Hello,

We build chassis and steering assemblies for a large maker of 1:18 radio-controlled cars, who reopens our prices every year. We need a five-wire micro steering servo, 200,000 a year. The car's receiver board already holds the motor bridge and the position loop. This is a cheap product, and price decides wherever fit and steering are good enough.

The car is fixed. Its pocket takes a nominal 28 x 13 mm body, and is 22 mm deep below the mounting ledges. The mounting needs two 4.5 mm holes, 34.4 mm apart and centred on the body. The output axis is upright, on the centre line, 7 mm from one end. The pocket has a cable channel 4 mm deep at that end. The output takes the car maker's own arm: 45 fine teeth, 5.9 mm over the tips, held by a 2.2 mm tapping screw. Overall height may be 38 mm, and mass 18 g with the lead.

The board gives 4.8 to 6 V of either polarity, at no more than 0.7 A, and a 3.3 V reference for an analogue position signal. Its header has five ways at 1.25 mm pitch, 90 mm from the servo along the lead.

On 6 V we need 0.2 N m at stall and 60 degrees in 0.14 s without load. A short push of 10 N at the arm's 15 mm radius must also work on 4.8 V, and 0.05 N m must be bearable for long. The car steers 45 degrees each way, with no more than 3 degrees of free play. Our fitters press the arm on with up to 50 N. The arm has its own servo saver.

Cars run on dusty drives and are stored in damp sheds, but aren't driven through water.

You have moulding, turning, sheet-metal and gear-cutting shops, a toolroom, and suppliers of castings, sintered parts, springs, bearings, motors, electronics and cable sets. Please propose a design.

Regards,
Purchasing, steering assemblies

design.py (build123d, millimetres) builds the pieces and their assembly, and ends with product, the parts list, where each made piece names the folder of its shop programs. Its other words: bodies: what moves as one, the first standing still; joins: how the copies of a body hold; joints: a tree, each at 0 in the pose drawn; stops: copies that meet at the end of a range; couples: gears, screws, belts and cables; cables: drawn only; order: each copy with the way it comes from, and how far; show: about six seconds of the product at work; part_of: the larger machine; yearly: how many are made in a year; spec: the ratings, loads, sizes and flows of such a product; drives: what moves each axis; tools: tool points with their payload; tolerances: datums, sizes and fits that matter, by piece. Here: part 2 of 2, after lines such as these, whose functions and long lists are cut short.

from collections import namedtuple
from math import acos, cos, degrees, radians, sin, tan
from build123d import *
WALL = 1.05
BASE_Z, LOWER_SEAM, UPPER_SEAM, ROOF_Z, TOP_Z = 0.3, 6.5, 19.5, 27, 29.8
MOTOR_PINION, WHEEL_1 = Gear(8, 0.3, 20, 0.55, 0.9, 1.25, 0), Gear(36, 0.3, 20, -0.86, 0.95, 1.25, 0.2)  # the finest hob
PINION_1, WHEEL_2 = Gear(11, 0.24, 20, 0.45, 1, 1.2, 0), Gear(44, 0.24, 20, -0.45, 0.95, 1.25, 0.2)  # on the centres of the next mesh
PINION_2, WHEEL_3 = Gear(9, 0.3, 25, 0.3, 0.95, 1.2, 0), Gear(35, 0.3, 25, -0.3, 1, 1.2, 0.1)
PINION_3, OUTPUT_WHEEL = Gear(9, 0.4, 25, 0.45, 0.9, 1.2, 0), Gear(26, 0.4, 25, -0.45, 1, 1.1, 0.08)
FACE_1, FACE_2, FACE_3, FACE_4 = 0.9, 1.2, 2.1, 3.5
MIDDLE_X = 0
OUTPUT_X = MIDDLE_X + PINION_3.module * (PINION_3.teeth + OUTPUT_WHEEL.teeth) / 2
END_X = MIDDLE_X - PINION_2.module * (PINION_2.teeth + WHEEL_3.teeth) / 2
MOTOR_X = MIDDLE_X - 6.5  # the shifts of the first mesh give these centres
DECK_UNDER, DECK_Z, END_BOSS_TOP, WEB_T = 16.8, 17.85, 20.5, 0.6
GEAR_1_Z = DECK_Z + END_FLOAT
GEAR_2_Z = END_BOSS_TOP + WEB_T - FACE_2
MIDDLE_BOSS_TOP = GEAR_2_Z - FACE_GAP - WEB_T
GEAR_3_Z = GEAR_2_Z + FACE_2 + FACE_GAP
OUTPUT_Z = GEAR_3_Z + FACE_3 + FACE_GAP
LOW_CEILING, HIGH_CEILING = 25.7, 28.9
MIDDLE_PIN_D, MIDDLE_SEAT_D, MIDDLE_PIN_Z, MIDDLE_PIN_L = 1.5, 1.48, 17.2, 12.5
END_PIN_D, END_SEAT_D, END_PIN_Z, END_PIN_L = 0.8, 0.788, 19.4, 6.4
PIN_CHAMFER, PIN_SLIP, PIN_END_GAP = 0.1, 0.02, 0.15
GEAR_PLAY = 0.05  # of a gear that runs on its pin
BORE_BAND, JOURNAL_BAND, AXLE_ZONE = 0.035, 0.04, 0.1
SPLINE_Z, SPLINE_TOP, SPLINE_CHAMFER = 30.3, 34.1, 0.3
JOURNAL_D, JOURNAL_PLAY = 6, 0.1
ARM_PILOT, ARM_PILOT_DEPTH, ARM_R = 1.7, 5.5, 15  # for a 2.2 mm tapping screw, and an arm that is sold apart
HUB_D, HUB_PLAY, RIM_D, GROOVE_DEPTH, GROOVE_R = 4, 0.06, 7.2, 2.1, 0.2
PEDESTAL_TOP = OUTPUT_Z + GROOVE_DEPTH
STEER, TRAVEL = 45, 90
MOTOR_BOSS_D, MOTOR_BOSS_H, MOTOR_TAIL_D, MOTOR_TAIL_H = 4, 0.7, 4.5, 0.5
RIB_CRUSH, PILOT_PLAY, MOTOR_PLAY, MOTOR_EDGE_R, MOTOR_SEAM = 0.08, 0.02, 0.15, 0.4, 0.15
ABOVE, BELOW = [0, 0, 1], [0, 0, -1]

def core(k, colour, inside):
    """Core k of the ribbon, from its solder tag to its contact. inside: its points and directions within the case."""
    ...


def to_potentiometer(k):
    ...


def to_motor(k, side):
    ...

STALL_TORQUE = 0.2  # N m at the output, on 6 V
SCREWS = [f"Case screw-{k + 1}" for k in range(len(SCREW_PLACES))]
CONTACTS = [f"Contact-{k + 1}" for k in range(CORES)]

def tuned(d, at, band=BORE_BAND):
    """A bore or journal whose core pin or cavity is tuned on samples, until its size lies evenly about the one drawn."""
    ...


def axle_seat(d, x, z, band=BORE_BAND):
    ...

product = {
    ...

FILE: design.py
    "tolerances": {
        "Top case": {"features": [axle_seat(END_PIN_D + PIN_SLIP, END_X, END_PIN_Z + END_PIN_L - END_PIN_D),
                                  axle_seat(MIDDLE_PIN_D + PIN_SLIP, MIDDLE_X, MIDDLE_PIN_Z + MIDDLE_PIN_L - MIDDLE_PIN_D),
                                  axle_seat(JOURNAL_D + JOURNAL_PLAY, OUTPUT_X, HIGH_CEILING + WALL / 2, JOURNAL_BAND)]},
        "Middle case": {"features": [axle_seat(END_SEAT_D, END_X, (END_PIN_Z + END_BOSS_TOP) / 2),
                                     axle_seat(MIDDLE_SEAT_D, MIDDLE_X, (MIDDLE_PIN_Z + MIDDLE_BOSS_TOP) / 2),
                                     axle_seat(HUB_D + HUB_PLAY, OUTPUT_X, (OUTPUT_Z + PEDESTAL_TOP) / 2, JOURNAL_BAND),
                                     axle_seat(MOTOR_BOSS_D + PILOT_PLAY, MOTOR_X, (DECK_UNDER + DECK_Z) / 2)]},
        "Output gear": {"features": [tuned(HUB_D, [0, 0, GROOVE_DEPTH / 2], JOURNAL_BAND),
                                     tuned(JOURNAL_D, [0, 0, TOP_Z - OUTPUT_Z], JOURNAL_BAND)]},
        "Third gear": {"features": [tuned(MIDDLE_PIN_D + GEAR_PLAY, [0, 0, FACE_3 / 2])]},
        "Second gear": {"features": [tuned(END_PIN_D + GEAR_PLAY, [0, 0, FACE_2 + FACE_3 / 2])]},
        "First gear": {"features": [tuned(MIDDLE_PIN_D + GEAR_PLAY, [0, 0, GEAR_2_Z - GEAR_1_Z])]},
    },
    "bodies": {
        "case": ["Middle case-1"],
        "output": ["Output gear-1", "Potentiometer shaft-1"],
        "third gear": ["Third gear-1"],
        "second gear": ["Second gear-1"],
        "first gear": ["First gear-1"],
        "rotor": ["Motor shaft-1", "Motor pinion-1"],
    },
    "joins": [
        ["Motor-1", "Middle case-1", "glue"],  # a spot of hot melt; the ribs take the torque, and the cover backs the motor
        ["Potentiometer-1", "Middle case-1", "glue"],  # likewise; the ribs key it, and the cover's props back it
        ["Middle pin-1", "Middle case-1", "press"],
        ["End pin-1", "Middle case-1", "press"],
        ["Motor pinion-1", "Motor shaft-1", "press"],
        ["Output gear-1", "Potentiometer shaft-1", "press"],  # on the crush ribs only, with the potentiometer backed from below; it comes off by hand
        ["Capacitor-1", "Motor-1", "solder"],
    ],
    "joints": [
        {"name": "steer", "type": "hinge", "on": "case", "moves": "output", "at": [OUTPUT_X, 0, TOP_Z], "axis": ABOVE, "range": [-TRAVEL, TRAVEL]},
        {"name": "third gear", "type": "hinge", "on": "case", "moves": "third gear", "at": [MIDDLE_X, 0, OUTPUT_Z], "axis": ABOVE},
        {"name": "second gear", "type": "hinge", "on": "case", "moves": "second gear", "at": [END_X, 0, GEAR_3_Z], "axis": ABOVE},
        {"name": "first gear", "type": "hinge", "on": "case", "moves": "first gear", "at": [MIDDLE_X, 0, GEAR_2_Z], "axis": ABOVE},
        {"name": "rotor", "type": "hinge", "on": "case", "moves": "rotor", "at": [MOTOR_X, 0, DECK_UNDER], "axis": ABOVE},
    ],
    "stops": [{"joint": "steer", "at": end, "between": ["Output gear-1", "Top case-1"]} for end in (-TRAVEL, TRAVEL)],
    # The motor drives and the output follows; the meshes are listed from the output back
    "couples": [
        {"follows": "third gear", "drive": "steer", "ratio": -OUTPUT_WHEEL.teeth / PINION_3.teeth, "between": ["Third gear-1", "Output gear-1"]},
        {"follows": "second gear", "drive": "third gear", "ratio": -WHEEL_3.teeth / PINION_2.teeth, "between": ["Second gear-1", "Third gear-1"]},
        {"follows": "first gear", "drive": "second gear", "ratio": -WHEEL_2.teeth / PINION_1.teeth, "between": ["First gear-1", "Second gear-1"]},
        {"follows": "rotor", "drive": "first gear", "ratio": -WHEEL_1.teeth / MOTOR_PINION.teeth, "between": ["Motor pinion-1", "First gear-1"]},
    ],
    # 1.5 mN m x 202 x 0.9 for each of four greased stages is 0.2 N m at stall on 6 V, and 0.16 N m on 4.8 V.
    # The speed is that without load: 15000 rpm is 60 degrees in 0.14 s. The rated torque is what the motor bears for long.
    "drives": [{"joint": "steer", "by": ["Motor-1", "Motor shaft-1"], "rated": 0.05, "peak": STALL_TORQUE, "speed": 440, "brake": False}],
    # The payload is a short push of 10 N, 0.15 N m, at the hole of the car's arm
    "tools": [{"on": "Output gear-1", "at": [OUTPUT_X, -ARM_R, SPLINE_TOP], "payload_kg": 1}],
    # Motor rail: 4.8 to 6 V of either polarity from the car's H-bridge, 0.08 A idle and 0.55 A at stall, on red and black
    #   (28 AWG, 1 A contacts); 100 nF lies across the motor's tags.
    # Reference rail: 3.3 V from the car's regulator, 0.7 mA, on brown and white to the ends of the 5 kohm track;
    #   the wiper returns on yellow to the car's analogue input.
    # There is no brake, and the car's power switch cuts both rails.
    "cables": [
        core(0, "#7a2f25", to_potentiometer(0)),
        core(1, "#f5b81c", to_potentiometer(1)),
        core(2, "white", to_potentiometer(2)),
        core(3, "#e0202c", to_motor(3, -1)),
        core(4, "black", to_motor(4, 1)),
    ],
    # Plastic-safe silicone grease goes on as each gear is fitted: on both pins and in the bores, on the thrust faces and
    #   both faces of gear 1, on all teeth, and in both bearings of the output. The lead is soldered before the cover
    #   goes on. Neither has a step of its own
    "order": [
        {"put": ["Middle case-1"]},
        {"put": ["Middle pin-1", "End pin-1"], "from": ABOVE, "travel": 10},
        {"group": "motor", "steps": [
            {"put": ["Motor-1", "Motor shaft-1"]},
            {"put": ["Motor pinion-1"], "from": ABOVE, "travel": 4},
            {"put": ["Capacitor-1"], "from": [1, 0, 0], "travel": 5},
        ]},
        {"put": ["@motor"], "from": BELOW, "travel": 16},
        {"put": ["Potentiometer-1", "Potentiometer shaft-1"], "from": BELOW, "travel": 28},
        {"put": ["First gear-1"], "from": ABOVE, "travel": 14},
        {"put": ["Second gear-1"], "from": ABOVE, "travel": 12},
        {"put": ["Third gear-1"], "from": ABOVE, "travel": 10},
        {"put": ["Output gear-1"], "from": ABOVE, "travel": 8},
        {"put": ["Top case-1"], "from": ABOVE, "travel": 17},
        {"put": ["Plug-1", *CONTACTS], "from": ABOVE, "travel": 10},
        {"put": ["Bottom cover-1"], "from": BELOW, "travel": 13},
        {"put": SCREWS, "from": BELOW, "travel": 25},
    ],
    "show": [
        {"move": {"steer": STEER}, "seconds": 0.8},
        {"move": {"steer": -STEER}, "seconds": 1.2},
        {"move": {"steer": TRAVEL - 10}, "seconds": 1.4},
        {"move": {"steer": 10 - TRAVEL}, "seconds": 1.7},
        {"move": {"steer": 0}, "seconds": 0.9},
    ],
    "spec": {"grams": 16, "size": [None, None, 34], "volts": 6, "watts": 3.3,
             "loads": [{"joint": "steer", "newton_metres": STALL_TORQUE},
                       {"on": "Output gear-1", "newtons": 50, "way": BELOW, "at": [OUTPUT_X, 0, SPLINE_TOP]}]},
}
